**Background**

Workshops that weld sheet-metal frames with a fibre laser need a floor-standing six-axis laser welding arm to carry the head along the seam. Hand welding is too slow and uneven. We build laser machines and will make 300 arms a year. Controller, laser and chiller stand in separate cabinets.

**Goals**

- Carry 10 kg, head and its mount included.
- Reach 1,440 mm, to the nearest 10 mm, from the base's upright axis to the wrist centre.
- Serve fixtures all round: the base turns through at least 300°.
- Every axis reaches at least 220°/s.
- The nozzle returns to within ±0.1 mm.
- A hose or wire liner of Ø20 mm can run inside the forearm and out at the tool.
- The arm keeps its position for a year without power.

**Constraints**

- The forearm passes between fixture posts 260 mm apart.
- Mass under 200 kg with the head and its mount, lifted by one hook.
- Floor: four M16 anchors on a 260 mm square.
- Laser head (bought): about 2 kg and 580 mm long with its nozzle, four M6 threads on 24 x 56 mm in its flank, beam axis 37 mm from that face.
- Some cells change to an arc torch: bring a 200 A lead (Ø16 mm) and an 8 mm gas hose up to the elbow. An 8 mm air hose ends on the turning part of the base.
- Supply 400 V, 4.5 kW. Indoors, 15 to 35 °C, IP23.
- The three main axes have mechanical stops to ISO 10218-1.
- Works cost below €13,000 without the head. Tooling for the whole arm: at most €40,000. We can't grind gear teeth.

# The design

The axes are J1 (base) to J6 (flange). The load case is 10 kg with its centre 200 mm beyond the wrist centre and 100 mm off the flange's axis. Link masses with drives are estimates: lower arm 15 kg, elbow 21, forearm 11, wrist 4.

## Reach and torque

1. **Proportions.** J2 stands 145 mm ahead of J1 and 490 mm up. The lower arm is 625 mm long; the wrist centre lies 645 mm ahead of J3 and 210 mm above it. With J2 at its 80° limit, the reach is 145 + 625 sin 80° + √(645² + 210²) = 1,439 mm.

2. **Bought cycloidal reducers on J1 to J3.** A planetary box with 3 arcmin of play would let the wrist swing 1.3 mm at full reach. Cycloidal units have less play, carry the arm on their own bearings, and spare us precision gears whose teeth we can't grind. J4 and J5 get strain-wave units with crossed roller bearings.

| Axis | Load, N m | Continuous / peak, N m | Motor, ratio |
|---|---|---|---|
| J1 | acceleration only | 490 / 1,225 | 2 kW, 100:1 |
| J2 | 510 | 600 / 1,500 | 2 kW, 120:1 |
| J3 | 185 | 235 / 610 | 1 kW, 93:1 |
| J4 | 22 | 53 / 100 | 400 W, 60:1 |
| J5 | 22 | 33 / 74 | 150 W, 100:1 |
| J6 | 9.8 | 10 / 35 | 150 W, 25:1 |

   J3: (21 x 0.13 + 11 x 0.42 + 4 x 0.68 + 10 x 0.88) x 9.81 = 185 N m. J2 adds 46 kg at 0.625 m and the lower arm at 0.3 m. J4 to J6 show the payload alone; the wrist's own 4 kg, about 50 mm off, adds 2 N m to J4 and J5. Stretched out, the arm has about 70 kg m² about J1, so the peak torque gives 17 rad/s².

3. **The J2 and J3 reducer cases turn with the lower arm.** Their carriers are bolted to turret and elbow, with the motors behind them. The 7.6 kg J2 motor therefore stays on the turret.

4. **Iron below J2, aluminium above.** Base and turret are ductile iron, which is stiff and hardly loads a drive. Beyond J2, 15 kg more at the elbow would use up J2's spare 90 N m, and iron weighs 2.6 times as much as aluminium. The lower arm and the housings of elbow, forearm and wrist are A356.

## A slim forearm with an open middle

5. **Wrist motors lie across the forearm.** A J5 motor on its reducer's axis would reach 86 + 112 = 198 mm to one side. With 118 mm on the other, the forearm would be 316 mm wide and not fit between the posts. Both motors sit further back, side by side, and drive belts over 325 and 244 mm. Width over the covers: 236 mm. With square outer edges they would still span 270 mm when J4 stands at about 30°, so both covers are bevelled there, which leaves 251 mm at most. Inside, the belts clear the bevels by 5 mm and the pulleys' flanges by 3.

6. **J6 by belt, bevel pair and ring gear.** A third strain-wave unit, hollow like J4's, would add an expensive bought unit. Instead 16:40 by belt, 16:32 by bevels and 16:80 by spur gears give 25:1 round a 50 mm bore. The cost aim decides this. The price is play, so each bevel has its own shim, and a set screw pushes the output bearing toward the pinion until 0.02 mm of backlash is left.

7. **Head beside the flange.** In line, the head would close the bore and put the nozzle about 700 mm from the wrist centre. On a bracket it stands 165 mm aside, with the tip 514 mm below the wrist centre. The bracket is a 12 mm plate, an 18 mm upright and two gussets, all 6061. Dowels and diamond pins locate plate, upright and head.

## Lines through turning joints

8. **Up the middle of J1.** A loop outside the base would need about 1 m of slack for 340° on a 170 mm radius. A hollow J1 reducer takes a tube of 44 mm bore instead, with acetal bushes at its ends. It holds the power and signal trunks (Ø18 and Ø16), two 8 mm hoses and the Ø16 welding lead. Over 500 mm of free length, ±170° is 340° a metre; the lines are rated for 360°.

9. **A coil in J4.** The wrist's leads lie as a loose coil along a 50 mm liner. At its tightest, the coil's radius is 16 mm; with Ø5 leads, 27 mm stays free.

10. **Outside from turret to elbow.** One sleeve of Ø32 climbs the lower arm under a steel guard, which also carries the welding lead.

## Stops and a lasting zero

11. **Stops on J1 to J3.** Rubber-sleeved Ø20 pins meet cast lugs. J2's forward stop is a hardened dog that meets a rubber buffer. It is sized for gravity plus peak torque: 2,000 N m at 84.5 mm is 24 kN, or 480 MPa if one Ø8 dowel takes it all, against about 1,000 that shears a hardened one.

12. **Battery behind a hatch.** A 5.2 Ah pack at 0.3 mA lasts 17,000 h. It comes out with four screws while the arm stays anchored. Keyed notches or a pin restore each joint's zero.

## Making 300 a year

- Ten castings: sand moulds, with cores for base, turret, lower arm, elbow, forearm and wrist. Steel dies for the eight in aluminium would break the tooling limit. Sand asks for about 1.2° of draft, and for 3 mm of stock on the large milled faces, 2 mm on cover rims.
- Sheet pieces and gaskets: laser cut, some bent, without special dies.
- Spur gears outside the reducers: turned, hobbed to size and case hardened; bores and seats are ground, the teeth aren't.
- Shafts, pulleys, tube, liner and nozzle: turned. Bracket plates: milled from flat bar.
- Bought: servos with brakes and absolute encoders, reducers, bevels, bearings, seals, belts, connectors, laser head.

## Building it up

1. Bolt the J1 reducer into the turret and set both on the base. Its carrier screws and the cable tube go in from below, before the arm is anchored.
2. Bolt the J2 and J3 reducers into the lower arm; fit arm, then J2 motor.
3. Add elbow, J3 motor, forearm and wrist. Set the bevels by shims, then the ring gear by its screw.
4. Fit the wrist motors and tension their belts in the slots.
5. Lay the harness in from the turret's cable box, as the Ø22 motor plugs don't pass the J1 tube beside the trunks. Its clamps and the motor leads' glands are split and close afterwards.
6. Grease, close the covers, fit bracket and head, set the zeros.

## Check against the brief

| Target | Verdict |
|---|---|
| 10 kg | Met on J1 to J5 with its centre up to 200 mm beyond the wrist centre and 100 mm off J6's axis. Not shown on J6 there: 9.8 N m against 10, which is the motor's 0.48 x 25 = 12 less an estimated sixth for losses; these have to be measured, or the ratio raised. Missed for a full 10 kg on the beam's line: 16 N m against 10 continuous. The 2.1 kg head alone needs 3.4. J6 needs at least 25 x 16.2/10 = 41:1, which still leaves over 800°/s; the teeth and the room for it have to be worked out |
| Reach 1,440 mm | Met: 1,439, to the nearest 10 |
| Base turns 300° | Met: 340°, of which J1's new buffers may take 20° at each end |
| 220°/s | Met: the slowest axis, J2, makes 247 |
| ±0.1 mm | To be tested. J6's play alone moves the nozzle (0.02/40 + 0.02/16/5) x 165 = 0.12 mm in all |
| Ø20 line inside | Met for room: Ø27 free in the coil, 50 mm bore at the flange. Its bend at J5's ends of travel is to be tested |
| A year without power | Met by calculation: about two years |
| 260 mm posts | Met: 236 with J4 at 0° and 251 at most when it turns. That leaves 4 mm on each side, if the path keeps the forearm's own middle, which lies 10 mm above J4's axis, midway between the posts |
| Under 200 kg | To be weighed: specified at 175, to which base, turret, links and head add up |
| One hook | To be tested, with J2 at 10° and J3 at 60° |
| M16 anchors, head | Met: four Ø18 holes on a 260 mm square; four M6 screws on 24 x 56 mm hold the head, with the beam 37 mm from its face |
| Lead, gas, air | Met: the lead has about 0.5 m free beyond its last clamp, which is 0.2 m below J3; gas leaves at the elbow, air at the turret |
| 400 V, 4.5 kW | To be measured: the motors add up to 5.7 kW, but don't all work fully at once |
| IP23, 15 to 35 °C | To be tested |
| ISO 10218-1 stops | Missed: J2's forward stop isn't sized for a run at full speed; the sleeved pins are to be tested, though J1's will fail: ½ x 70 x 4.97² = 865 J on 4 mm of rubber is over 200 kN. All three axes need buffers that absorb a full-speed run with 10 kg, on pins, dog and lugs sized for their force; J2 has under 2° to give for the stroke before the reach falls short, so check first whether its groove can hold such a buffer |
| €13,000, €40,000 tooling | Not costed; sand castings, laser-cut sheet and J6's gearing serve them, but both sums have to be drawn up from quotes before release |

A trade-off I accept: J4 to J6 have only software limits, as the brief asks for stops on the main axes alone. Two hazards stay open. The head can meet the arm in parts of the J3, J5 and J6 ranges, so the controller has to keep it out of them; these zones must be worked out and tried before release. The J4 coil takes up its half turn mostly by bending, with little twist: at its tightest, the Ø5 leads bend to a radius of about 19 mm, under four diameters, so their life in flexing has to be tested.

My model below still has the old stops and J6 gearing. I hold back its release until the stops are changed and J6 is geared for 10 kg on the beam's line, unless the buyer, who is still to be asked, settles for less there.

design.py (build123d, millimetres) builds the pieces and their assembly, and ends with product, the parts list, where each made piece names the folder of its shop programs. Its other words: bodies: what moves as one, the first standing still; joins: how the copies of a body hold; joints: a tree, each at 0 in the pose drawn; couples: gears, screws, belts and cables; cables: drawn only; order: each copy with the way it comes from, and how far; show: about six seconds of the product at work; stands: false if it is held, hung or bolted down; mounted: what a wall, door or bench holds; set: formed after fitting; yearly: how many are made in a year; spec: the ratings, loads, sizes and flows of such a product; drives: what moves each axis; tools: tool points with their payload. Part 1 of 6:

FILE: design.py
"""Six-axis laser welding arm: 1,440 mm reach, 10 kg payload, hollow wrist."""
import math
from bisect import bisect
from functools import cache
from itertools import accumulate
from typing import NamedTuple

from build123d import *


# ---------------------------------------------------------------- axes
J2_X, J2_Z = 145, 490
LOWER_ARM = 625  # J2 to J3
ELBOW_RISE = 210  # J3 to the J4 line
FOREARM_LENGTH = 645  # above J3 to the wrist centre
FLANGE_DROP = 105  # wrist centre to the tool face
J5_POSE = 88.5  # down from the forearm's line

FLOOR = Location()
SHOULDER = Pos(J2_X, 0, J2_Z)
ELBOW = SHOULDER * Pos(0, 0, LOWER_ARM)
FOREARM = ELBOW * Pos(FOREARM_LENGTH, 0, ELBOW_RISE)
WRIST = FOREARM * Rot(0, J5_POSE - 90, 0)

# ---------------------------------------------------------------- shop standards
DRAFT = 1.2  # degrees, on all castings
STOCK = 3  # on cast faces that are machined
LEAD_IN = 0.5  # chamfer on bores, spigots and shaft ends
PLAY = 0.03  # off a spigot or shaft that slides in
GRIP = 0.02  # m5 seats of the large bearings
PRESS = 0.09  # on an aluminium sleeve that is pressed in
FINE_GRIP = 0.008  # k5 and N7 seats of the small bearings; n6 shanks of the diamond pins
LIP = 0.5  # by which a rubber lip, grommet or cap is squeezed, on a side
GASKET, GASKET_GAP = 1, 0.8  # free and squeezed
PITCH = {3: 0.5, 4: 0.7, 5: 0.8, 6: 1, 8: 1.25, 10: 1.5, 12: 1.75}
CLEAR = {3: 3.4, 4: 4.5, 5: 5.5, 6: 6.6, 8: 9, 10: 11, 16: 18}
HEAD = {3: 5.5, 4: 7, 5: 8.5, 6: 10, 8: 13, 10: 16}  # ISO 4762
KEY = {3: 2.5, 4: 3, 5: 4, 6: 5, 8: 6, 10: 8}
DRAIN_D = 9  # drain holes, which also take the clamping screws on the mill
NOTCH = 6  # the key that sets a joint's zero
WAYS = {"+X": (1, 0, 0), "-X": (-1, 0, 0), "+Y": (0, 1, 0), "-Y": (0, -1, 0), "+Z": (0, 0, 1), "-Z": (0, 0, -1)}
STANDING = (Align.CENTER, Align.CENTER, Align.MIN)


# ---------------------------------------------------------------- places and outlines
def point(side, level, uv=(0, 0)):
    """The point at that level on the axis of side; uv are its other two coordinates, in x, y, z order."""
    xyz = list(uv)
    xyz.insert("XYZ".index(side[1]), level)
    return tuple(xyz)


def at(side, level, uv=(0, 0)):
    """A place whose z looks toward side."""
    return Plane(point(side, level, uv), (0, 1, 0) if side[1] == "X" else (1, 0, 0), WAYS[side]).location


def aimed(side, level, uv, toward):
    """A place whose z looks toward side, and whose x points at another point of that level."""
    return Plane(point(side, level, uv), Vector(point(side, level, toward)) - Vector(point(side, level, uv)), WAYS[side]).location


def polar(radius, angle, centre=(0, 0)):
    return centre[0] + radius * math.cos(math.radians(angle)), centre[1] + radius * math.sin(math.radians(angle))


def circle_of(count, pcd, start=0, centre=(0, 0)):
    return [polar(pcd / 2, start + 360 * k / count, centre) for k in range(count)]


def grid(us, vs):
    return [(u, v) for u in us for v in vs]


def shifted(points, by):
    return [(p[0] + by[0], p[1] + by[1], *p[2:]) for p in points]


def oblong(u0, u1, v0, v1, r):
    """The corner circles of a rounded rectangle."""
    return [(u0 + r, v0 + r, r), (u1 - r, v0 + r, r), (u1 - r, v1 - r, r), (u0 + r, v1 - r, r)]


def both_sides(circles):
    """An outline that is symmetric about v = 0, from its lower half."""
    return [*circles, *((u, -v, r) for u, v, r in reversed(circles) if v)]


def tangents(circles, inset=0):
    """A cord laid anticlockwise round circles (u, v, r); a negative r is a hollow. For each circle: centre, r, and the angles at which the cord comes and goes."""
    angles = [math.degrees(math.atan2(b[1] - a[1], b[0] - a[0]) - math.acos((a[2] - b[2]) / math.dist(a[:2], b[:2]))) for a, b in zip(circles, [*circles[1:], circles[0]])]
    wraps = [(angles[k] - angles[k - 1]) % 360 if c[2] >= 0 else -((angles[k - 1] - angles[k]) % 360) for k, c in enumerate(circles)]
    return [(c[:2], c[2] - inset, angles[k - 1], angles[k - 1] + wraps[k]) for k, c in enumerate(circles)]


def outline(circles, inset=0):
    """The face inside that cord."""
    if len(circles) == 1:
        return Face(Wire.make_circle(circles[0][2] - inset, Plane((*circles[0][:2], 0))))
    arcs = [[polar(r, a, c) for a in (a0, (a0 + a1) / 2, a1)] for c, r, a0, a1 in tangents(circles, inset)]
    edges = []
    for arc, following in zip(arcs, [*arcs[1:], arcs[0]]):
        if math.dist(arc[0], arc[2]) > 1e-6:
            edges.append(Edge.make_three_point_arc(*arc))
        edges.append(Edge.make_line(arc[2], following[0]))
    return Face(Wire(edges))


def on_rim(circles, inset, nears):
    """The points, that far inside an outline, that lie nearest to the given ones."""
    wire = outline(circles, inset).outer_wire()
    return [(round(p.X, 1), round(p.Y, 1)) for p in (wire.closest_points((*near, 0))[0] for near in nears)]


# ---------------------------------------------------------------- features
def prism(circles, axis, start, end, inset=0):
    """An outline extruded along X, Y or Z."""
    side = {"X": "+X", "Y": "-Y", "Z": "+Z"}[axis]
    return Solid.extrude(outline(circles, inset).moved(at(side, start)), point(side, end - start))


def drafted(circles, axis, parting, *ends, edge=0, inset=0, draft=DRAFT):
    """An outline at the parting, drawn out to one or two ends with draft; edge rounds the last end, or each end if it is a pair."""
    side = {"X": "+X", "Y": "-Y", "Z": "+Z"}[axis]
    with BuildPart() as part:
        loft([outline(circles, inset + abs(level - parting) * math.tan(math.radians(draft))).moved(at(side, level)) for level in sorted([parting, *ends])], ruled=True)
        for level, radius in zip(ends[::-1], edge[::-1] if isinstance(edge, tuple) else [edge]):
            if radius:
                fillet(part.edges().filter_by(lambda e: all(abs(tuple(e @ t)["XYZ".index(axis)] - level) < 1e-4 for t in (0, 0.5))), radius)
    return part.part


def spun(profile):
    """A profile of (diameter, z) revolved about z."""
    return Solid.revolve(Face(Wire.make_polygon([(d / 2, 0, z) for d, z in profile])), 360, Axis.Z)


def steps(start, *rounds):
    """The profile of a row of (diameter, end) steps along z."""
    levels = [start, *(z for _, z in rounds)]
    return [p for (d, z), before in zip(rounds, levels) for p in ((d, before), (d, z))]


def chamfered(profile, size=LEAD_IN):
    """A closed anticlockwise profile with its square outside corners broken."""
    out = []
    for a, b, c in zip([profile[-1], *profile], profile, [*profile[1:], profile[0]]):
        come, go = Vector((b[0] - a[0]) / 2, b[1] - a[1]), Vector((c[0] - b[0]) / 2, c[1] - b[1])
        if b[0] and come.normalized().cross(go.normalized()).Z > 0.999 and min(come.length, go.length) > 2.4 * size:
            out += [(b[0] + 2 * way.X * size, b[1] + way.Y * size) for way in (-come.normalized(), go.normalized())]
        else:
            out.append(b)
    return out


class Round(NamedTuple):
    """A turned body: its outside and its bore, both as (diameter, z) with z rising."""
    outside: list
    bore: list = ()
    edge: float = LEAD_IN

    def profile(self):
        return chamfered([*self.outside, *(self.bore or [(0, self.outside[0][1]), (0, self.outside[-1][1])])[::-1]], self.edge)

    def solid(self):
        return spun(self.profile())


def ring(bore, outside, start, end, edge=0.3):
    return Round(steps(start, (outside, end)), steps(start, (bore, end)) if bore else (), edge)


class Facing(NamedTuple):
    """A flat that is milled at a level, inside an outline."""
    name: str
    side: str
    level: float
    circles: list
    height: float = 8
    walled: bool = False  # metal stands round it

    def solids(self):
        return [prism(self.circles, self.side[1], self.level, self.level + sum(WAYS[self.side]) * self.height)]


class Seat(NamedTuple):
    """A stepped bore in a face: (diameter, level of its floor) from the mouth in. fits: the diameters that are H7."""
    name: str
    side: str
    level: float
    centre: tuple
    rounds: list
    fits: tuple = ()

    def depths(self):
        return [(d, abs(floor - self.level)) for d, floor in self.rounds]

    def solids(self):
        profile, top = [(0, 0)], 0
        for d, depth in self.depths():
            profile += [(d + 2 * LEAD_IN, -top), (d, -top - LEAD_IN)] if d in self.fits else [(d, -top)]
            profile.append((d, -depth))
            top = depth
        return [spun([*profile, (0, -top)]).moved(at(self.side, self.level, self.centre))]

    def core(self, count, before=STOCK, past=0):
        """The room that is cast for the first steps, with stock on walls and floors."""
        rounds = [(d - 2 * STOCK, STOCK - depth) for d, depth in self.depths()[:count]]
        rounds[-1] = (rounds[-1][0], rounds[-1][1] - past)
        return spun([(0, before), *steps(before, *rounds), (0, rounds[-1][1])]).moved(at(self.side, self.level, self.centre))


class Holes(NamedTuple):
    """Drilled, reamed or tapped holes in a face. sunk: (diameter, depth) of a counterbore. clear: metal above the face that goes too. pointed: it ends in the drill's cone."""
    name: str
    side: str
    level: float
    points: list
    d: float
    depth: float
    pitch: float = 0
    through: bool = False
    reamed: bool = False
    sunk: tuple = ()
    clear: float = 0
    pointed: bool = False

    def drilled(self):
        return self.depth + (0 if self.through else 3 * self.pitch)

    def solids(self):
        rounds = [*([self.sunk] if self.sunk else []), (self.d, self.depth)]
        if self.drilled() > self.depth:
            rounds.append((self.d - self.pitch, self.drilled()))
        hole = spun([(0, self.clear), *steps(self.clear, *((d, -depth) for d, depth in rounds)), (0, -self.drilled() - self.pointed * 0.18 * self.d)])
        return [hole.moved(at(self.side, self.level, p)) for p in self.points]

    def threads(self):
        inner = self.level - sum(WAYS[self.side]) * self.depth
        return [{"male": False, "d": self.d, "pitch": self.pitch, "from": point(self.side, self.level, p), "to": point(self.side, inner, p)} for p in self.points]


class Notch(NamedTuple):
    """A radial slot at the rim of a face. Two of them face each other across a joint, and take one key when it stands at zero"""
    name: str
    side: str
    level: float
    centre: tuple
    angle: float
    radii: tuple  # of its round end, and of a place outside the rim
    depth: float = 5

    def ends(self):
        return [polar(r, self.angle, self.centre) for r in self.radii]

    def solids(self):
        way = sum(WAYS[self.side])
        return [prism([(*end, NOTCH / 2) for end in self.ends()], self.side[1], self.level - way * self.depth, self.level + way)]


class Groove(NamedTuple):
    """A groove with round ends, along an arc in a face that looks toward -Y."""
    name: str
    level: float
    floor: float
    centre: tuple
    radius: float
    width: float
    angles: tuple
    side: str = "-Y"

    def arcs(self):
        """Its outline, anticlockwise: three points of each arc."""
        (first, last), half = self.angles, self.width / 2
        outer, inner = ([polar(self.radius + s * half, a, self.centre) for a in (first, (first + last) / 2, last)] for s in (1, -1))
        tips = [polar(half, a + s * 90, polar(self.radius, a, self.centre)) for a, s in ((first, -1), (last, 1))]
        return [outer, [outer[2], tips[1], inner[2]], inner[::-1], [inner[0], tips[0], outer[0]]]

    def solids(self):
        face = Face(Wire([Edge.make_three_point_arc(*arc) for arc in self.arcs()]))
        return [Solid.extrude(face.moved(at(self.side, self.level)), point(self.side, self.floor - self.level))]


class Screws(NamedTuple):
    """A set of screws: level is the face that is tapped for them, grip what they clamp on it."""
    side: str
    level: float
    points: list
    d: int
    length: int
    grip: float
    standard: str = "ISO4762"

    def seat(self):
        return self.level + sum(WAYS[self.side]) * self.grip

    def tapped(self, name, through=0):
        return Holes(name, self.side, self.level, self.points, self.d, through or math.ceil(self.length - self.grip + 2 * PITCH[self.d]), PITCH[self.d], bool(through))

    def passing(self, name, sunk=(), clear=0):
        above = sunk[1] if sunk else 0
        return Holes(name, self.side, self.seat() + sum(WAYS[self.side]) * above, self.points, CLEAR[self.d], self.grip + above + 1, through=True, sunk=sunk, clear=clear)

    def places(self):
        return [at(self.side, self.seat(), p) for p in self.points]


def machine(*cuts):
    """Takes flats, seats and holes out of the part that is being built."""
    for cut in cuts:
        add(cut.solids(), mode=Mode.SUBTRACT, clean=False)


# ---------------------------------------------------------------- lofted bodies
def section(x, y0, y1, z0, z1, n, mid, slope):
    """The outline across X at x: y0 to y1 wide at height mid, z0 to z1 high. n: 2 an ellipse, 6 nearly square, (above, below). Both halves lean in from mid by slope."""
    y, half, edges = (y0 + y1) / 2, (y1 - y0) / 2, []
    for high, power in zip((z1 - mid, z0 - mid), n):
        lean = min(slope * abs(high), 0.6 * half)
        turns = [k * math.pi / 400 for k in range(401)]
        rise = [abs(math.sin(t)) ** (2 / power) if 0 < k < 400 else 0 for k, t in enumerate(turns)]
        fine = [Vector(x, y + (half - lean * r) * math.copysign(abs(math.cos(t)) ** (2 / power), math.cos(t)), mid + high * r) for t, r in zip(turns, rise)]
        run = [0, *accumulate((b - a).length for a, b in zip(fine, fine[1:]))]
        spots = [(bisect(run, s := run[-1] * k / 12) - 1, s) for k in range(1, 12)]
        points = [fine[0], *(fine[i] + (fine[i + 1] - fine[i]) * ((s - run[i]) / (run[i + 1] - run[i])) for i, s in spots), fine[-1]]
        ways = [Vector(0, -lean, way * high).normalized() * (run[-1] / 12) for way in (1, -1)]
        edges.append(Edge.make_spline(points, ways, parameters=list(range(13)), scale=False))
    return Wire(edges)


def rounded(row, depth, how):
    """Rows that close an end over depth: as a "dome", or as a "barrel" about z."""
    x, y0, y1, z0, z1, n, mid = row
    y, out = (y0 + y1) / 2, []
    for f in (0.12, 0.2, 0.3, 0.4, 0.5, 0.6, 0.7, 0.8, 0.87, 0.93, 0.97, 0.99, 1):
        fz = f if how == "dome" else 1 - (1 - f) ** 4 * 1.3
        out.append((x + depth * (1 - math.sqrt(1 - f * f)), y + (y0 - y) * f, y + (y1 - y) * f, mid + (z0 - mid) * fz, mid + (z1 - mid) * fz, n, mid))
    return out


def even(rows):
    """Rows at even steps, on curves that pass through the given ones and never overshoot them."""
    flat = [(*r[:5], *(r[5] if isinstance(r[5], tuple) else (r[5], r[5])), r[6]) for r in rows]
    gaps = [math.hypot(b[0] - a[0], max(abs(v - u) for u, v in zip(a[1:5], b[1:5]))) for a, b in zip(flat, flat[1:])]
    rates = [[(v - u) / h for u, v in zip(a, b)] for a, b, h in zip(flat, flat[1:], gaps)]
    slopes = [rates[0], *([2 * p * q / (p + q) if p * q > 0 else 0 for p, q in zip(a, b)] for a, b in zip(rates, rates[1:])), rates[-1]]
    out, count = [], min(max(round(sum(gaps) / 18), 12), 54)
    for i in range(count):
        s, k = i * sum(gaps) / (count - 1), 0
        while k < len(gaps) - 1 and s > gaps[k]:
            s, k = s - gaps[k], k + 1
        t, h = s / gaps[k], gaps[k]
        r = [(1 + 2 * t) * (1 - t) ** 2 * a + t * (1 - t) ** 2 * h * p + t * t * (3 - 2 * t) * b + t * t * (t - 1) * h * q for a, b, p, q in zip(flat[k], flat[k + 1], slopes[k], slopes[k + 1])]
        out.append((*r[:5], (r[5], r[6]), r[7]))
    return out


def sculpted(rows, along, mid=0, start=None, end=None):
    """A smooth body in the direction along, through rows (how far, from and to across, from and to in y, fullness), parted at y = mid."""
    rows = [(*r, mid) for r in rows]
    rows = even([*(rounded(rows[0], *start) if start else rows[:1]), *rows[1:-1], *(rounded(rows[-1], -end[0], end[1])[::-1] if end else rows[-1:])])
    near = [(rows[max(k - 1, 0)], rows[min(k + 1, len(rows) - 1)]) for k in range(len(rows))]
    steep = [min(math.hypot(1, max(abs(b[1] - a[1]), abs(b[2] - a[2])) / (b[0] - a[0])), 4) for a, b in near]
    place = Plane((0, 0, 0), along, (0, 1, 0)).location
    return Solid.make_loft([section(*r, math.tan(math.radians(1.5)) * s).moved(place) for r, s in zip(rows, steep)])


# ---------------------------------------------------------------- servos with short shafts, oil seal, 24 V brake and absolute encoder
class Servo(NamedTuple):
    """Flange face at z = 0, shaft toward +z, sockets toward +y."""
    name: str
    frame: int
    pilot: tuple  # diameter, height
    pcd: int
    screw: int
    flange: int
    stator: int
    brake: int
    cap: tuple  # diameter, length
    shaft: tuple  # diameter, length
    bearing: tuple  # bore, outside, width
    plugs: tuple  # the threads of its power socket and its encoder socket; none: it has flying leads
    grams: int

    def holes(self, centre=(0, 0)):
        return circle_of(4 if self.frame > 40 else 2, self.pcd, 45, centre)

    def sockets(self):
        """Heights of the power socket and of the encoder socket."""
        return -self.stator - self.brake / 2, -self.stator - self.brake - self.cap[1] / 2

    def socket(self, which):
        return Holes("socket", "+Y", self.frame / 2, [(0, self.sockets()[which])], self.plugs[which], SOCKET_DEPTH, 1, through=True)

    def outlets(self):
        """Where the power lead and the encoder lead leave: on the side, or on the smallest frame at the tail."""
        if self.frame > 40:
            return [at("+Y", self.frame / 2, (0, z)) for z in self.sockets()]
        return [at("-Z", -self.stator - self.brake - self.cap[1], (x, 0)) for x in (6, -6)]


SOCKET_DEPTH, SOCKETS = 5, (16, 12)
SERVO_130 = Servo("AC servo motor 130 flange, 2 kW, 6.37 N m, up to 5000 rpm, 400 V 5.5 A, with 24 V brake and absolute encoder", 130, (110, 5), 145, 8, 12, 85, 32, (82, 43), (22, 35), (25, 52, 15), SOCKETS, 7600)
SERVO_80 = Servo("AC servo motor 80 flange, 1 kW, 3.18 N m, up to 5000 rpm, 400 V 3 A, with 24 V brake and absolute encoder", 80, (70, 3), 90, 6, 8, 82, 30, (62, 26), (19, 35), (20, 42, 12), SOCKETS, 3500)
SERVO_60 = Servo("AC servo motor 60 flange, 400 W, 1.27 N m, up to 6000 rpm, 400 V 1.4 A, with 24 V brake, absolute encoder and flying leads", 60, (50, 3), 70, 5, 7, 60, 30, (52, 20), (14, 18), (15, 32, 9), (), 1600)
SERVO_40 = Servo("AC servo motor 40 flange, 150 W, 0.48 N m, 1.67 peak, up to 6000 rpm, 400 V 0.7 A, with 24 V brake, absolute encoder and flying leads", 40, (30, 2.5), 46, 4, 6, 62, 32, (38, 18), (8, 15), (9, 20, 6), (), 800)
SHAFT_KEYS = {8: (3, 1.2, 8), 10: (3, 1.2, 8), 12: (4, 1.5, 8), 14: (5, 2, 10), 19: (6, 2.5, 22), 22: (6, 2.5, 22)}  # DIN 6885, by shaft: width, height over the shaft, length
SHAFT_SCREW, SHAFT_THREAD = 6, 18
MOTOR_PLUGS = {"Power": (SOCKETS[0], 22, 26), "Encoder": (SOCKETS[1], 15, 26)}  # thread, diameter, length; neither fits the other's socket
LEAD_BOOT = (8, 4)  # diameter, length
LINE_NUT = 10
LINE_PLUGS = {"Power": (15, 36, 40), "Encoder": (10, 26, 30)}  # M12 and M8 pairs on the flying leads: diameter, length of the harness's coupling and of the motor's plug


# ---------------------------------------------------------------- gears
class Gear(NamedTuple):
    module: float
    teeth: int
    backlash: float = 0.03  # this gear's share
    shift: float = 0

    def pitch_d(self):
        return self.module * self.teeth

    def tip_d(self):
        return self.module * (self.teeth + 2 + 2 * self.shift)

    def root_d(self):
        return self.module * (self.teeth - 2.5 + 2 * self.shift)


def centres(pinion, wheel):
    return (pinion.pitch_d() + wheel.pitch_d()) / 2


def meshing(pinion, wheel, angle):
    """How far the wheel is turned when it stands at that angle from a pinion with a tooth on x."""
    return angle + 180 - (0.5 - angle * pinion.teeth / 360) * 360 / wheel.teeth


J1_PINION, J1_WHEEL = Gear(2, 24, 0.05), Gear(2, 74, 0.05)
INPUT_PINION, J2_CRANK_GEAR, J3_CRANK_GEAR = Gear(1, 18), Gear(1, 54), Gear(1, 42)
J6_PINION, J6_WHEEL = Gear(1, 16, 0.01, 0.2), Gear(1, 80, 0.01, -0.2)  # as the mesh screw sets them
BEVEL_PINION, BEVEL_WHEEL, BEVEL_FACE = Gear(1, 16, 0.01), Gear(1, 32, 0.01), 5.5  # as the shims set them


# ---------------------------------------------------------------- cycloidal reducers, whose cases turn
class DiamondPin(NamedTuple):
    """Clocks a piece that a pilot or a round dowel centres. The two lands of its head stand across the line to that centre, so the distance between them may be 0.1 off."""
    d: float
    head: float
    lead: float
    land: float
    shank_d: float
    shank: float

    def seat(self, name, side, level, uv, **more):
        """The hole that its shank is pressed into."""
        return Holes(name, side, level, [uv], self.shank_d, self.shank + 1, reamed=True, **more)


class Cycloidal(NamedTuple):
    """Carrier face at z = 0, gears toward +z."""
    name: str
    flange_d: float
    flange: tuple  # from, to
    spigot_d: int
    carrier_d: int
    pilot_d: int
    length: int
    bore: list
    case_bolts: tuple  # count, pitch circle, thread, length
    carrier_bolts: tuple  # count in each of three groups, pitch circle, degrees between them, thread, length, grip
    dowel_r: int
    first_crank: int  # its angle
    crank_gear: Gear
    crank_d: int
    ratio: float
    grams: int
    pin_angles: tuple = ()  # of the dowel holes in its flange

    def case_points(self, centre=(0, 0)):
        return circle_of(*self.case_bolts[:2], 180 / self.case_bolts[0], centre)

    def case_pins(self):
        return [polar(self.case_bolts[1] / 2, angle) for angle in self.pin_angles]

    def carrier_points(self):
        count, pcd, step = self.carrier_bolts[:3]
        return [polar(pcd / 2, self.first_crank + group + (k - (count - 1) / 2) * step) for group in (60, 180, 300) for k in range(count)]

    def case_screws(self, side, level, centre=(0, 0)):
        return Screws(side, level, self.case_points(centre), *self.case_bolts[2:], self.flange[1] - self.flange[0])

    def carrier_screws(self, side="-Z", level=0, centre=(0, 0)):
        return Screws(side, level, shifted(self.carrier_points(), centre), *self.carrier_bolts[3:])

    def dowel_at(self, centre=(0, 0)):
        return polar(self.dowel_r, self.first_crank + 120, centre)

    def dowel_hole(self, side, level, centre=(0, 0)):
        """In the face that the carrier stands on."""
        return CARRIER_DOWEL.seat("carrier dowel", side, level, self.dowel_at(centre))

    def cranks(self):
        return [Pos(*polar(centres(INPUT_PINION, self.crank_gear), a)) * Rot(0, 0, meshing(INPUT_PINION, self.crank_gear, a)) for a in range(self.first_crank, 360, 120)] if self.crank_gear else []


RV_50C = Cycloidal("hollow cycloidal reducer RV-50C, 32.54:1, 490 N m", 222.5, (32, 54), 182, 160, 150, 62, steps(0, (53, 34), (72.1, 62)), (8, 204, 10, 40), (3, 120, 24, 10, 35, 16), 60, 0, None, 0, 32.54, 14600)
RV_60N = Cycloidal("cycloidal reducer RV-60N, 40 pins, 600 N m", 183, (14, 27), 152, 130, 120, 56, steps(0, (44, 14), (24, 56)), (16, 168, 8, 30), (4, 84, 23, 10, 35, 17), 52, 0, J2_CRANK_GEAR, 20, 40, 8900, (157.5, 180))
RV_25N = Cycloidal("cycloidal reducer RV-25N, 40 pins, 245 N m", 133, (12, 21), 110, 92, 86, 50, steps(0, (39, 18), (23, 50)), (16, 122, 5, 20), (3, 66, 30, 8, 30, 17.6), 33, 15, J3_CRANK_GEAR, 14, 40, 3800)
PILOT_DEPTH = 4
CARRIER_DOWEL = DiamondPin(6, 7, 4, 1, 4, 6)  # DIN 6321, form C
DIAMOND_TAPER, DIAMOND_FLATS = 15, 30  # angles of its lead-in, and of its flats from the line through the lands
CASE_DOWEL = (8, 24, 12)  # ISO 8734: diameter, length, how far it enters the case
MAIN_BEARING = (9, 10)  # depth, width
CRANK_GEAR_WIDTH = 8
O_CORD, O_GROOVE, O_AT = 2, (1.6, 2.8), 4  # cord; depth and width of its groove; from the flange
O_RINGS = {"J1": RV_50C.spigot_d - 2 * O_GROOVE[0], "J2": RV_60N.spigot_d - 2 * O_GROOVE[0], "J3": RV_25N.spigot_d - 2 * O_GROOVE[0],  # their bores
           "J1 motor": SERVO_130.pilot[0], "Tube": 50, "J1 carrier": 72, "J2 carrier": 58, "J3 carrier": 48}


def ring_recess(name, side, level, on_spigot=False):
    """The step that takes an O-ring between two faces, round a spigot or against its own wall."""
    return O_RINGS[name] + 2 * (O_GROOVE[1] if on_spigot else O_CORD), level - sum(WAYS[side]) * O_GROOVE[0]


# ---------------------------------------------------------------- belts, HTD 5M
BELT_PITCH, BELT_WIDTH, BELT_BACK, CORD_LINE = 5, 9, 1.6, 0.57
GROOVE_D, GROOVE_DEPTH = 3.2, 2.2
PULLEY_FACE, PULLEY_FLANGE, PULLEY_LIP = 10, 1, 2.5
RIM_WALL, RIM_TURNED, RIM_ROLLED = 1, (0, 1), (0.6, 0.6)  # the rim that holds a pulley's second flange; how far it reaches over the flange, and its height
J4_TEETH, J5_TEETH, J6_TEETH = (24, 48), (16, 20), (16, 40)
J4_BELT, J5_BELT, J6_BELT = 365, 740, 630  # pitch lengths


def pulley_d(teeth):
    return round(teeth * BELT_PITCH / math.pi - 2 * CORD_LINE, 2)


def belt_centres(teeth, length):
    """The distance between two pulleys that a belt of this pitch length gives."""
    free = length - BELT_PITCH * sum(teeth) / 2
    return (free + math.sqrt(free ** 2 - 2 * (BELT_PITCH * (teeth[1] - teeth[0]) / math.pi) ** 2)) / 4


BEARING_6900, BEARING_6903 = (10, 22, 6), (17, 30, 7)
BEARING_6812, BEARING_6813 = (60, 78, 10), (65, 85, 10)
J1_SEAL, J2_SEAL, J3_SEAL, J6_SEAL, J6_INNER_SEAL, CROSS_SEAL = (50, 65, 8), (40, 52, 7), (35, 47, 7), (100, 125, 8), (55, 63, 5), (17, 26, 6)
GLAND = (25, 1.5, 10)  # thread, pitch, length
TWIN_GLAND, TWIN_SEAT, TWIN_BOSS_R = (32, 1.5, 10), (44, 1), 26  # its tapped hole, 30.4 clear, passes the 22 plug beside the 6 lead, or the 15 plug beside the 9 lead
TWIN_HOLES = [(3.5, 9), (-5, 6)]  # in a motor's gland: offset and diameter for its power lead and its encoder lead
PLUG, DRAIN_PLUG = (10, 1, 8), (12, 1.5, 10)  # taper plugs DIN 906: thread, pitch, length
INLET_THREAD = (14, 1, 20)  # bulkhead union for 8 mm hose: thread, pitch, length
STOP_PIN, BUFFER = (20, 40), (28, 18)  # ISO 2338, and the rubber sleeve on its free end: diameter, length
STOP_DEPTH = STOP_PIN[1] - BUFFER[1]
STOP_SEAT_D = STOP_PIN[0] - 0.03  # bored under size, as only its grip holds the pin
CLAMP_WIDTH = 20
# Each trunk is sized by what it holds, packed to 72% under a jacket of 1. Power: six screened groups (6.5, 6.5, 5.7 and three of 4.4) and an earth of 3. Signal: seven screened groups (three of 4.8, four of 3.2)
# and twelve brake cores of 1.5. To the elbow: twelve whole lines, which pack into 20.2
POWER_TRUNK, SIGNAL_TRUNK, ELBOW_TRUNK, HOSE_D, LEAD_D = 18, 16, 23, 8, 16
CLIP_FOOT, CLIP_EAR, CLIP_WIDTH, CLIP_HEIGHT, CLIP_ROW = 3, 9, 8, 18, 14  # ear: from its screw to its jaws; height and row: of the plugs' axes
EARTH_WASHER, EARTH_LUG = 0.8, (0.8, 12, 3.6)  # lug: thickness, reach, barrel


def earth_screw(side, level, place, length=8):
    """The screw that holds a link's earth lug on its toothed washer"""
    return Screws(side, level, [place], 4, length, EARTH_WASHER + EARTH_LUG[0], "ISO7380")


def clip_screw(side, level, place):
    """The screw of the clip that holds a motor's in-line plugs"""
    return Screws(side, level, [place], 4, 10, CLIP_FOOT)


def stop_hole(name, side, level, place):
    """The seat of a stop pin"""
    return Seat(name, side, level, place, [(STOP_SEAT_D, level - sum(WAYS[side]) * STOP_DEPTH)], (STOP_SEAT_D,))


def grease_port(name, side, level, place, way, clear=0, plug=PLUG):
    """A drilled way (diameter, depth), and the thread for the plug in its mouth."""
    port = Holes(name, side, level, [place], plug[0], plug[2] + 3, plug[1], clear=clear)
    return [port._replace(d=way[0], depth=way[1], pitch=0, through=True, pointed=True), port]


class Clamp(NamedTuple):
    """A split block that grips lines along its x: (y, diameter) of each, and the distance between its two screws"""
    lines: list
    ears: int
    height: int

    def holes(self, angle=0, centre=(0, 0)):
        return circle_of(2, self.ears, angle + 90, centre)


# ---------------------------------------------------------------- base
FOOT, FOOT_HEIGHT, FOOT_R = 338, 24, 18
FOOT_PADS, PAD_STEP, PAD_HEIGHT = [(-166, -40), (46, 166)], 3, 13
ANCHOR_SQUARE, ANCHOR, ANCHOR_SEAT = 260, 16, (28, 1.5)
FOOT_DOWELS, FOOT_DOWEL_D = [(153, -92), (153, 92)], 12
DRUM_R, SEAM_Z, BASE_WALL = 161, 168, 10
BOX_REAR, BOX_HEIGHT = -300, 150
BOX_PLAN = both_sides([(BOX_REAR - 2, -140, 6), (-246, -128, 18), (-184, -140, -25), (-134, -140, -25), (-70, -110, 24)])
BOX_ROOM = both_sides([(BOX_REAR + 22, -124, 10), (-250, -122, 12), (-186, -139, -35), (-120, -92, 12)])
BOX_WINDOW = oblong(-118, 118, 18, 132, 12)
DECK = (68, 80)  # underside and top
J1_FACE = 84  # where the reducer's carrier stands
DECK_PAD_R, DECK_FACE_R = 86, 72
J1_TUBE_D, J1_TUBE_BORE, J1_TUBE_TOP, J1_TUBE_FLANGE = 50, 44, 195, (84, 6)
J1_DRAIN_X, J1_DRAIN_Z = 32, 76  # old grease leaves from under the reducer, through a rib of the deck
J1_DRAIN_RIB = oblong(70, DRUM_R - 4, -12, 12, 3)
# The lines' clamp and the earth lug are screwed to a rib, along x, so that a driver reaches them through the battery's hatch
BASE_RIB_X, BASE_RIB, RIB_SCREW_Z = (-168, -152), oblong(-40, 66, 0, 34, 4), 25
BASE_CLAMP, LANE_Z = oblong(-48, 48, 14, 61, 4), 47
BASE_LANES = [(-40, HOSE_D), (-29, HOSE_D), (-13, LEAD_D), (8, POWER_TRUNK), (29, SIGNAL_TRUNK)]
ZERO_ANGLES = {"J1": 30, "J2": 337.5, "J3": 180, "J4": 315, "J5": 45, "J6": 90}  # of the zero notches and pin holes
BASE_DRAINS = circle_of(4, 250, 45)
J1_BUFFER_AT, J1_BUFFER_Z = (-176, 0), 150

J1_CARRIER_SCREWS = RV_50C.carrier_screws("-Z", J1_FACE)
J1_TUBE_SCREWS = Screws("-Z", DECK[0], circle_of(4, 68, 45), 5, 14, J1_TUBE_FLANGE[1])
BASE_CLAMP_SCREWS = Screws("-X", BASE_RIB_X[0], [(y, RIB_SCREW_Z) for y in (-26, 26)], 5, 35, CLAMP_WIDTH)
BOND_SEAT = (12, 1)  # spot face: diameter, depth
BOND_Z, BOND_ALONG, BOND_SCREWS = 33, 38, Screws("+X", -BOND_SEAT[1], [(0, 0)], 5, 8, 0, "ISO7380")  # for the cell's bonding strap; it stands square to the box's slanted wall
BOND_HOLE = BOND_SCREWS.tapped("bonding screw", 13)._replace(level=0, sunk=BOND_SEAT, clear=1)
J1_STOP = stop_hole("stop pin", "+Z", J1_BUFFER_Z, J1_BUFFER_AT)
J1_DRAIN = grease_port("grease drain", "+X", DRUM_R - 2, (0, J1_DRAIN_Z), (10, DRUM_R - J1_DRAIN_X - 2), 1, DRAIN_PLUG)
BASE_EARTH = earth_screw("-X", BASE_RIB_X[0], (57, RIB_SCREW_Z))
PLATE_T = 4
PLATE_OUTLINE = oblong(-137, 137, 3, 145, 6)
PLATE_SCREWS = Screws("-X", BOX_REAR, grid((-126, 126), (14, 75, 134)), 5, 12, PLATE_T + GASKET_GAP)
BASE_CUTS = [
    Facing("foot", "-Z", 0, oblong(BOX_REAR - 10, 185, -185, 185, 1)),
    Facing("deck underside", "-Z", DECK[0], [(0, 0, DECK_FACE_R + 6)], 6),
    Seat("O-ring recess", "-Z", DECK[0], (0, 0), [ring_recess("Tube", "-Z", DECK[0], True)]),
    J1_TUBE_SCREWS.tapped("tube flange")._replace(depth=10),
    Holes("anchors", "+Z", FOOT_HEIGHT, circle_of(4, ANCHOR_SQUARE * math.sqrt(2), 45), CLEAR[ANCHOR], FOOT_HEIGHT + 1, through=True, sunk=ANCHOR_SEAT),
    Holes("floor dowels", "-Z", 0, FOOT_DOWELS, FOOT_DOWEL_D, FOOT_HEIGHT + 1, through=True, reamed=True),
    Facing("rim", "+Z", SEAM_Z, [(0, 0, DRUM_R + 4)]),
    Facing("carrier pad", "+Z", J1_FACE + PILOT_DEPTH, [(0, 0, DECK_PAD_R + 4)], 6),
    Seat("carrier pilot", "+Z", J1_FACE + PILOT_DEPTH, (0, 0), [(RV_50C.pilot_d, J1_FACE), ring_recess("J1 carrier", "+Z", J1_FACE), (J1_TUBE_D, DECK[0] - 1)], (RV_50C.pilot_d, J1_TUBE_D)),
    Holes("carrier screws", "+Z", J1_FACE, J1_CARRIER_SCREWS.points, CLEAR[10], J1_FACE - DECK[0] + 1, through=True),
    Facing("buffer pad", "+Z", J1_BUFFER_Z, [(*J1_BUFFER_AT, BUFFER[0] / 2 + 2)], 6, True),
    J1_STOP,
    RV_50C.dowel_hole("+Z", J1_FACE),
    Holes("grease drain", "+Z", J1_FACE, [(J1_DRAIN_X, 0)], 6, J1_FACE - J1_DRAIN_Z, pointed=True),
    Notch("zero notch", "+Z", SEAM_Z, (0, 0), ZERO_ANGLES["J1"], (DRUM_R - 7, DRUM_R + 7)),
]
BASE_DRAIN_HOLES = Holes("drains", "+Z", DECK[1], BASE_DRAINS, DRAIN_D, DECK[1] - DECK[0] + 1, through=True)
BASE_JIG_HOLES = [PLATE_SCREWS.tapped("connector plate"), *J1_DRAIN, BASE_CLAMP_SCREWS.tapped("clamp screws", BASE_RIB_X[1] - BASE_RIB_X[0] + 1), BASE_EARTH.tapped("earth")]


def bond_place():
    centre, r, _, angle = tangents(BOX_PLAN, (BOND_Z + STOCK) * math.tan(math.radians(DRAFT)))[1]
    return Pos(*polar(r, angle, centre), BOND_Z) * Rot(0, 0, angle) * Pos(0, BOND_ALONG) * Rot(0, -DRAFT, 0)


@cache
def base_body():
    with BuildPart() as body:
        add(drafted(oblong(-FOOT / 2, FOOT / 2, -FOOT / 2, FOOT / 2, FOOT_R), "Z", -STOCK, FOOT_HEIGHT, edge=4))
        add(drafted([(0, 0, DRUM_R)], "Z", -STOCK, SEAM_Z + STOCK, draft=1))
        fillet(body.edges(Select.NEW).filter_by_position(Axis.Z, FOOT_HEIGHT - 1, FOOT_HEIGHT + 1), 3.5)
        for start, end in FOOT_PADS:
            add(drafted(oblong(start, end, -FOOT / 2 - PAD_STEP, FOOT / 2 + PAD_STEP, 6), "Z", -STOCK, PAD_HEIGHT, edge=2))
        add(drafted(BOX_PLAN, "Z", -STOCK, BOX_HEIGHT + 1, edge=5))
    return body.part


@cache
def base_room():
    inner = 2 * (DRUM_R - BASE_WALL - 2)
    with BuildPart() as room:
        add(prism(BOX_ROOM, "Z", BASE_WALL, BOX_HEIGHT + 1 - BASE_WALL))
        fillet(room.edges().group_by(Axis.Z)[-1] + room.edges().group_by(Axis.Z)[0], 5)
        add(ring(0, inner + 2 * BASE_WALL + 2, DECK[0], SEAM_Z).solid(), mode=Mode.SUBTRACT)
        add(prism(BOX_WINDOW, "X", BOX_REAR - 5, BOX_REAR + 20))
        add(prism(oblong(-150, 150, -STOCK, BOX_HEIGHT + 5, 0), "X", BOX_REAR - 12, BOX_REAR))
        add(spun([(0, -STOCK), (inner, -STOCK), (inner, DECK[0] - 8), (inner - 14, DECK[0]), (2 * DECK_FACE_R + 6, DECK[0]), (2 * DECK_FACE_R, DECK[0] - STOCK), (42, DECK[0] - STOCK),
                  (42, J1_FACE + STOCK), (RV_50C.pilot_d - 10, J1_FACE + STOCK), (RV_50C.pilot_d - 4, J1_FACE + PILOT_DEPTH + STOCK), (2 * DECK_PAD_R - 4, J1_FACE + PILOT_DEPTH + STOCK),
                  (2 * DECK_PAD_R + 8, DECK[1]), (inner - 14, DECK[1]), (inner, DECK[1] + 8), (inner - 2, SEAM_Z + STOCK), (0, SEAM_Z + STOCK)]))
        add(prism(BASE_RIB, "X", *BASE_RIB_X), mode=Mode.SUBTRACT)
        add(drafted(J1_DRAIN_RIB, "Z", DECK[0] + 2, J1_FACE + 1, edge=2), mode=Mode.SUBTRACT)
        add(drafted([(*J1_BUFFER_AT, 17), (10 - DRUM_R, 0, 17)], "Z", BOX_HEIGHT, J1_BUFFER_Z - STOP_DEPTH - 10, edge=5) - ring(0, inner + 4, DECK[0], SEAM_Z).solid(), mode=Mode.SUBTRACT)
    return room.part


def make_base():
    with BuildPart() as base:
        add(base_body())
        add(base_room(), mode=Mode.SUBTRACT)
        machine(*BASE_CUTS, BASE_DRAIN_HOLES, *BASE_JIG_HOLES)
        add(BOND_HOLE.solids()[0].moved(bond_place()), mode=Mode.SUBTRACT)
    return base.part


# ---------------------------------------------------------------- turret
SKIRT_R, SKIRT_Z, SKIRT_TOP = 160, SEAM_Z + 2, 203
J1_CASE_Z = J1_FACE + RV_50C.flange[1]
HUB_R, PINION_BULGE_R, SEAL_BOSS_D, TURRET_FLOOR, TURRET_LOW_FLOOR = 118, 39, 96, 198, 183
GEAR_ROOM_D, GEAR_ROOM_TOP = 164, 172
J1_MOTOR_ANGLE = 104
J1_MOTOR_AT = polar(centres(J1_PINION, J1_WHEEL), J1_MOTOR_ANGLE)
MOTOR_WELL = oblong(J1_MOTOR_AT[0] - 68, J1_MOTOR_AT[0] + 68, TURRET_FLOOR + 5, 400, 4)
MOTOR_WELL_Y, MOTOR_PAD_Y = 26, J1_MOTOR_AT[1] + 66
CABLE_BOX_R, CABLE_BOX_FOOT_R, CABLE_BOX_HALF, CABLE_BOX_TOP, CABLE_BOX_WALL = 247, 213, 150, 266, 9
CABLE_BOX_NEAR = [(-270, 160, 10), (2, 160, 10), (0, 273, 12), (-62, 271, 14), (-90, 284, -11), (-270, 263, 10)]
CABLE_BOX_FAR = oblong(-280, 12, 150, 273, 10)
LID_FRONT, LID_T = -94, 2.5
LID_OUTLINE = both_sides([(0, 0, CABLE_BOX_R - 1), (-191.5, -137, 11), (LID_FRONT - 6, -142, 6)])
LID_OPENING = both_sides([(0, 0, CABLE_BOX_R - 16), (-179, -123, 14), (LID_FRONT - 25, -123, 11)])
MOUND = [(192, -110, 157, -154, 44, (2, 2)), (218, -100, 159, -142, 38, (2.2, 2.1)), (240, -80, 165, -113, 28, (2.6, 2.5)), (264, -54, 174, -99, 22, (3, 3)), (295, -19, 185, -91, 16, (3.5, 3.6)),
         (320, 17, 192, -87, 12, (4, 4.2)), (345, 41, 199, -84, 9, (4, 5)), (372, 54, 207, -82, 7, (4, 5.5)), (410, 60, 221, -80, 6, (4, 6)), (450, 62, 232, -78, 5, (4, 6))]  # z, x from and to, y from and to
MOUND_ROOM = [(TURRET_LOW_FLOOR, -60, 142, -128, 16, 2.2), (214, -60, 145, -125, 16, 2.2), (242, -52, 152, -100, 14, 2.5), (290, 2, 172, -80, 6, 3.2), (330, 43, 184, -75, 1, 4), (386, 58, 194, -71, -2, 4)]
SHOULDER_R, SHOULDER_RIM, SHOULDER_BACK = 100, -98, 9
J2_FACE, J2_MOTOR_FACE, SHOULDER_RECESS_R, J2_MOTOR_RECESS_R = -73, -38, 94, 92
SHOULDER_BEVEL = [(-33, 597, 1), (-24, 526, 10), (13, 420, 1), (13, 597, 1)]  # y, z: the shroud round the motor falls away upward
J2_LUG = oblong(56, 100, 362, 412, 3)
J1_DOG, J1_DOG_HALF = [(163, 160, 2), (177, 160, 2), (177, 274, 2), (152, 274, 2), (152, 173, 2), (159, 169, -2)], 12
MARK_PAD = oblong(80, 120, 193, 219, 4)
FAR_RIM, FAR_RIM_Y = oblong(-188, -104, 250, 282, 3), (149, 163)  # beside the lid
EYE = (12, 20, 30, 54)  # DIN 580: thread, its length, bore, outside
# The arm hangs upright from the eye on the shoulder, which stands over its centre of mass with J2 and J3 at LIFT_POSE; the low eye takes a steadying line.
LIFT_EYE_AT, LIFT_EYE_Z, LIFT_POSE = (128, -18), 600, (10, 60)  # behind the lower arm
LIFT_BOSS, LIFT_BOSS_Y = oblong(LIFT_EYE_AT[0] - 19, LIFT_EYE_AT[0] + 19, 560, LIFT_EYE_Z + STOCK, 4), (-62, 2)
EYES = [((-55, -86), 281, 0), (LIFT_EYE_AT, LIFT_EYE_Z, 90)]  # place, seat, turn
HARNESS_D, HARNESS_EXIT = 32, (-122, 253)
HARNESS_HOLE = 38
LEAD_GLAND_AT, AIR_FITTING_AT = (-137, 232), (-93, 232)
J1_GLAND_AT, J2_GLAND_AT, J2_GLAND_Y = (-140, 228), (104, 250), 32
BRACKET_BOSSES, BRACKET_Y, BRACKET_T = [(-13, 289), (24, 197)], -162, 4
TURRET_DRAINS = [(-160, -92), (-160, 92), (-192, 0)]
TURRET_CLAMP, TURRET_CLAMP_AT = Clamp([(-21, HOSE_D), (-4, POWER_TRUNK), (17, SIGNAL_TRUNK)], 64, 28), (-158, -52)

J1_CASE_SCREWS = Screws("-Z", J1_CASE_Z, circle_of(*RV_50C.case_bolts[:2], J1_MOTOR_ANGLE + 22.5), *RV_50C.case_bolts[2:], RV_50C.flange[1] - RV_50C.flange[0])
J1_MOTOR_SCREWS = Screws("+Z", TURRET_FLOOR, SERVO_130.holes(J1_MOTOR_AT), SERVO_130.screw, 25, SERVO_130.flange)
J2_CARRIER_SCREWS = RV_60N.carrier_screws("+Y", J2_FACE, (J2_X, J2_Z))
J2_MOTOR_SCREWS = Screws("+Y", J2_MOTOR_FACE, SERVO_130.holes((J2_X, J2_Z)), SERVO_130.screw, 25, SERVO_130.flange)
LID_SCREWS = Screws("+Z", CABLE_BOX_TOP, on_rim(LID_OUTLINE, 7, [(x, y * s) for s in (-1, 1) for x, y in ((-240, 42), (-215, 112), (-160, 145), (-96, 128), (-96, 48))]), 4, 10, LID_T + GASKET_GAP, "ISO7380")
BRACKET_SCREWS = Screws("-Y", BRACKET_Y, BRACKET_BOSSES, 6, 16, BRACKET_T)
TURRET_CLAMP_SCREWS = Screws("+Z", TURRET_LOW_FLOOR, TURRET_CLAMP.holes(90, TURRET_CLAMP_AT), 5, 35, TURRET_CLAMP.height)
SIDE_SCREWS = Screws("-Y", 1 - CABLE_BOX_HALF, [(-184, 255), (-76, 264), (-155, 195)], 4, 8, 0, "ISO7380")  # they blank the holes for a dress pack's bracket
RIM_SCREW = Screws("+Z", FAR_RIM[-1][1] + FAR_RIM[-1][2], [(-178, 157)], 5, 8, 0, "ISO7380")  # likewise

J2_BUFFER_AT = polar(118, 121)
J2_DOG_WAY = Groove("stop groove", J2_FACE - 21, J2_FACE + 13, (J2_X, J2_Z), 84.5, 19, (24.5, 289))  # a buffer in its front end stops the arm
DOG_BUFFER_T, DOG_BUFFER_GRIP = 16, 0.25
DOG_BUFFER = [(*polar(J2_DOG_WAY.radius, angle), r) for angle, r in ((J2_DOG_WAY.angles[0], J2_DOG_WAY.width / 2 + DOG_BUFFER_GRIP), (44, 6))]  # it tapers, and so has room to bulge
J2_SEAL_Y = J2_CARRIER_SCREWS.seat() - J2_SEAL[2]
J1_SEAT = Seat("reducer, bearing and seal seats", "-Z", J1_CASE_Z, (0, 0), [(RV_50C.spigot_d, J1_FACE + RV_50C.length + 1), (GEAR_ROOM_D, GEAR_ROOM_TOP), (BEARING_6812[1], GEAR_ROOM_TOP + BEARING_6812[2]),
               (72, GEAR_ROOM_TOP + 12), (J1_SEAL[1], GEAR_ROOM_TOP + 12 + J1_SEAL[2]), (J1_TUBE_D + 4, TURRET_FLOOR + 1)], (RV_50C.spigot_d, BEARING_6812[1], J1_SEAL[1]))
J2_SEAT = Seat("carrier pilot", "-Y", J2_FACE - PILOT_DEPTH, (J2_X, J2_Z), [(RV_60N.pilot_d, J2_FACE), ring_recess("J2 carrier", "-Y", J2_FACE), (J2_SEAL[1] - 4, J2_CARRIER_SCREWS.seat() + 4)], (RV_60N.pilot_d,))
J2_MOTOR_SEAT = Seat("motor pilot and seal seat", "+Y", J2_MOTOR_FACE, (J2_X, J2_Z), [(SERVO_130.pilot[0], J2_CARRIER_SCREWS.seat()), (J2_SEAL[1], J2_SEAL_Y)], (SERVO_130.pilot[0], J2_SEAL[1]))
# Each reducer has a port on either side, so that new grease goes through it
TURRET_PORTS = [grease_port("J1 inlet", "+Y", MOTOR_PAD_Y, (J1_MOTOR_AT[0], 184), (8, 38)), grease_port("J1 vent", "+Z", SKIRT_TOP, (58, 52), (8, SKIRT_TOP - GEAR_ROOM_TOP + 1)),
                grease_port("J2 outlet", "+X", J2_X + SHOULDER_R - 1, (J2_SEAL_Y - 4, J2_Z), (6, SHOULDER_R - J2_SEAL[1] / 2 + 3), 1)]
TURRET_EARTH = earth_screw("+Z", TURRET_LOW_FLOOR, (-176, -94))
TURRET_CUTS = [
    Facing("hub", "-Z", J1_CASE_Z, [(0, 0, HUB_R + 22)]),
    J1_SEAT,
    J1_CASE_SCREWS.tapped("case screws"),
    Notch("J1 zero notch", "-Z", SKIRT_Z, (0, 0), ZERO_ANGLES["J1"], (SKIRT_R - 6, SKIRT_R + 7)),
    Facing("lid seat", "+Z", CABLE_BOX_TOP, oblong(-CABLE_BOX_R - 15, LID_FRONT + 4, -170, FAR_RIM_Y[0] + 2, 10), 18, True),
    Facing("motor seat", "+Z", TURRET_FLOOR, oblong(J1_MOTOR_AT[0] - 67, J1_MOTOR_AT[0] + 67, MOTOR_WELL_Y + 1, 176, 10), 12, True),
    Seat("motor pilot and pinion room", "+Z", TURRET_FLOOR, J1_MOTOR_AT, [ring_recess("J1 motor", "+Z", TURRET_FLOOR, True), (SERVO_130.pilot[0], TURRET_FLOOR - 6), (60, J1_CASE_Z + 7)], (SERVO_130.pilot[0],)),
    Facing("eye seat", "+Z", EYES[0][1], [(*EYES[0][0], 16)], 6, True),
    LID_SCREWS.tapped("lid screws")._replace(depth=10),
    Facing("shoulder rim", "-Y", SHOULDER_RIM, [(J2_X, J2_Z, SHOULDER_R + 3)]),
    Facing("carrier pad", "-Y", J2_FACE - PILOT_DEPTH, [(J2_X, J2_Z, RV_60N.carrier_d / 2 + 8)], 5),
    J2_SEAT,
    Holes("carrier screws", "-Y", J2_FACE, J2_CARRIER_SCREWS.points, CLEAR[10], J2_CARRIER_SCREWS.grip + 4, through=True),
    RV_60N.dowel_hole("-Y", J2_FACE, (J2_X, J2_Z)),
    J2_DOG_WAY,
    Notch("J2 zero notch", "-Y", SHOULDER_RIM, (J2_X, J2_Z), ZERO_ANGLES["J2"], (SHOULDER_RECESS_R - 2, SHOULDER_R + 7)),
    *(Facing("bracket boss", "-Y", BRACKET_Y, [(*p, 15)], 5) for p in BRACKET_BOSSES),
    BRACKET_SCREWS.tapped("bracket screws"),
    Holes("lead gland", "-Y", -CABLE_BOX_HALF, [LEAD_GLAND_AT], GLAND[0], CABLE_BOX_WALL + 1, GLAND[1], True, sunk=(36, 1)),
    Holes("air fitting", "-Y", -CABLE_BOX_HALF, [AIR_FITTING_AT], INLET_THREAD[0], CABLE_BOX_WALL + 1, INLET_THREAD[1], True, sunk=(22, 1)),
    SIDE_SCREWS.tapped("side screws")._replace(level=-CABLE_BOX_HALF, depth=11, sunk=(9, 1)),
    Facing("motor seat", "+Y", J2_MOTOR_FACE, [(J2_X, J2_Z, J2_MOTOR_RECESS_R - 4)], 5),
    J2_MOTOR_SEAT,
    J2_MOTOR_SCREWS.tapped("motor screws"),
    Facing("lifting eye seat", "+Y", LIFT_EYE_AT[1] - 18, oblong(LIFT_EYE_AT[0] - 34, LIFT_EYE_AT[0] + 34, LIFT_EYE_Z, LIFT_EYE_Z + 22, 10), 40, True),
    Holes("J1 gland", "+Y", CABLE_BOX_HALF, [J1_GLAND_AT], TWIN_GLAND[0], CABLE_BOX_WALL + 1, TWIN_GLAND[1], True, sunk=TWIN_SEAT),
    Holes("J2 gland", "+Y", J2_GLAND_Y + 1, [J2_GLAND_AT], TWIN_GLAND[0], 32, TWIN_GLAND[1], True, sunk=TWIN_SEAT),
]
TURRET_DRAIN_HOLES = Holes("drains", "+Z", TURRET_LOW_FLOOR, TURRET_DRAINS, DRAIN_D, TURRET_LOW_FLOOR - SKIRT_Z + 1, through=True)
TURRET_JIG_HOLES = [
    J1_MOTOR_SCREWS.tapped("motor screws"),
    *(Holes("eye bolt", "+Z", seat, [place], EYE[0], depth, PITCH[12], True) for (place, seat, _), depth in zip(EYES, (25, 26))),
    TURRET_CLAMP_SCREWS.tapped("clamp screws", TURRET_LOW_FLOOR - SKIRT_Z + 1),
    TURRET_EARTH.tapped("earth"),
    RIM_SCREW.tapped("rim screw"),
    *(hole for port in TURRET_PORTS for hole in port),
    Holes("harness exit", "+X", 14, [HARNESS_EXIT], HARNESS_HOLE, 28, through=True, clear=90),
]


def box_cone(inset):
    return spun([(0, SKIRT_Z + 2), (2 * (CABLE_BOX_FOOT_R - inset), SKIRT_Z + 2), (2 * (CABLE_BOX_R - inset), CABLE_BOX_TOP - 14), (2 * (CABLE_BOX_R - inset), 300), (0, 300)]).rotate(Axis.Z, 10)


@cache
def turret_body():
    centre = (J2_X, J2_Z)
    with BuildPart() as body:
        # cable box, with the hood for the harness on its near half
        add(drafted(CABLE_BOX_NEAR, "Y", 0, -CABLE_BOX_HALF, edge=4))
        add(drafted(CABLE_BOX_FAR, "Y", 0, CABLE_BOX_HALF))
        add(box_cone(0), mode=Mode.INTERSECT)
        # skirt, hub and the pad under the J1 motor
        add(spun([(0, J1_CASE_Z - STOCK), (2 * HUB_R, J1_CASE_Z - STOCK), (2 * HUB_R + 2, SKIRT_Z - 4), (2 * HUB_R + 10, SKIRT_Z), (2 * SKIRT_R, SKIRT_Z), (2 * SKIRT_R, SKIRT_TOP - 10),
                  (2 * SKIRT_R - 5, SKIRT_TOP - 5), (2 * SKIRT_R - 20, SKIRT_TOP - 2), (200, SKIRT_TOP), (0, SKIRT_TOP)]))
        add(prism([(*J1_MOTOR_AT, PINION_BULGE_R)], "Z", J1_CASE_Z - STOCK, SKIRT_Z + 2))
        add(drafted(oblong(J1_MOTOR_AT[0] - 69, J1_MOTOR_AT[0] + 69, SKIRT_Z + 1, TURRET_FLOOR + 6, 5), "Y", 0, MOTOR_PAD_Y, edge=2))
        add(sculpted(MOUND, (0, 0, 1)))
        add(drafted(MOTOR_WELL, "Y", 180, MOTOR_WELL_Y, inset=-2), mode=Mode.SUBTRACT)
        # shoulder disc, stop lug, stop dog, bosses
        add(drafted([(*centre, SHOULDER_R + 1)], "Y", 0, SHOULDER_RIM - STOCK, SHOULDER_BACK, edge=5))
        add(drafted(J2_LUG, "Y", 0, SHOULDER_RIM + 2, 3, inset=-1))
        add(drafted(LIFT_BOSS, "Y", 0, *LIFT_BOSS_Y))
        add(drafted(FAR_RIM, "Y", *FAR_RIM_Y, edge=2))
        add(drafted(J1_DOG, "Y", 0, -J1_DOG_HALF, J1_DOG_HALF))
        add(drafted(MARK_PAD, "Y", 0, -SKIRT_R) & ring(0, 2 * SKIRT_R + 6, SKIRT_Z, 230).solid())
        for boss, root in zip(BRACKET_BOSSES, (-136, -100)):
            add(drafted([(*boss, 13)], "Y", root, BRACKET_Y - 2))
        add(drafted([(*J2_GLAND_AT, TWIN_BOSS_R)], "Y", 0, J2_GLAND_Y + 1))
        # recess for the reducer's case and its screws
        add(spun([(0, 0), (RV_60N.pilot_d - 10, 0), (RV_60N.pilot_d - 6, STOCK), (RV_60N.carrier_d + 6, STOCK), (RV_60N.carrier_d + 14, -2), (2 * SHOULDER_RECESS_R - 4, -2),
                  (2 * SHOULDER_RECESS_R - 1, 0), (2 * SHOULDER_RECESS_R + 1, 30), (0, 30)]).moved(at("-Y", J2_FACE - PILOT_DEPTH, centre)), mode=Mode.SUBTRACT)
    return body.part


@cache
def turret_rooms():
    """The cable room, the gear room and the J2 motor's recess."""
    half = CABLE_BOX_HALF - CABLE_BOX_WALL
    with BuildPart() as cables:
        add(prism(oblong(-260, LID_FRONT - 8, -half, half, 10), "Z", TURRET_LOW_FLOOR, CABLE_BOX_TOP - 16))
        add(box_cone(CABLE_BOX_WALL), mode=Mode.INTERSECT)
        add(prism(LID_OPENING, "Z", CABLE_BOX_TOP - 18, CABLE_BOX_TOP + 10))
        add(prism(oblong(-125, 0, -half, MOTOR_WELL_Y - 9, 12), "Z", TURRET_LOW_FLOOR, CABLE_BOX_TOP - 8))
        add(prism(oblong(-68, -1, -half + 1, HARNESS_EXIT[0] + 20, 8), "Z", CABLE_BOX_TOP - 20, HARNESS_EXIT[1] + 20))
        add(sculpted(MOUND_ROOM, (0, 0, 1), -36, end=(30, "dome")))
        add(prism([(0, -12, 30), (8, -12, 30)], "Z", TURRET_FLOOR, 240))
        add(ring(0, SEAL_BOSS_D, SKIRT_Z, TURRET_FLOOR, 4).solid(), mode=Mode.SUBTRACT)
    with BuildPart() as gears:
        add(J1_SEAT.core(3))
        add(ring(0, J1_TUBE_D - 4, GEAR_ROOM_TOP, TURRET_FLOOR + 1).solid())
    with BuildPart() as recess:
        add(spun([(0, 3), (2 * J2_MOTOR_RECESS_R - 16, 3), (2 * J2_MOTOR_RECESS_R - 10, -1), (2 * J2_MOTOR_RECESS_R - 4, -1), (2 * J2_MOTOR_RECESS_R, 2), (2 * J2_MOTOR_RECESS_R + 1, 50), (0, 50)]).moved(at("+Y", J2_MOTOR_FACE, (J2_X, J2_Z))))
        add(J2_MOTOR_SEAT.core(1, 5))
        add(prism(SHOULDER_BEVEL, "X", J2_X - SHOULDER_R - 8, J2_X + SHOULDER_R + 8) - drafted(LIFT_BOSS, "Y", 0, *LIFT_BOSS_Y))
    return cables.part, gears.part, recess.part


def make_turret():
    with BuildPart() as turret:
        add(turret_body())
        for room in turret_rooms():
            add(room, mode=Mode.SUBTRACT)
        machine(*TURRET_CUTS, TURRET_DRAIN_HOLES, *TURRET_JIG_HOLES)
    return turret.part


# ---------------------------------------------------------------- lower arm, from J2
ARM_PARTING, ARM_J2_Y, ARM_J3_Y = -122, J2_FACE - RV_60N.flange[1], -78
ARM = [(-96, -96, 96, -168, -74, (9, 5)), (28, -99, 93, -168, -74, (9, 5)), (84, -106, 60, -167, -74, (8, 4.6)), (150, -109, 23, -165, -94, (5, 4.4)), (220, -110, 6, -163, -101, (4.2, 4.2)), (320, -112, 2, -162, -95, (4.2, 4.2)),
       (410, -109, 5, -161, -88, (4.2, 4.2)), (470, -99, 21, -158, -80, (4.6, 4.2)), (545, -81, 48, -152, -54, (8, 4.4)), (600, -74, 69, -147, -50, (9, 4.6)), (LOWER_ARM + 72, -72, 72, -146, -50, (9, 4.6))]  # z, x from and to, y from and to
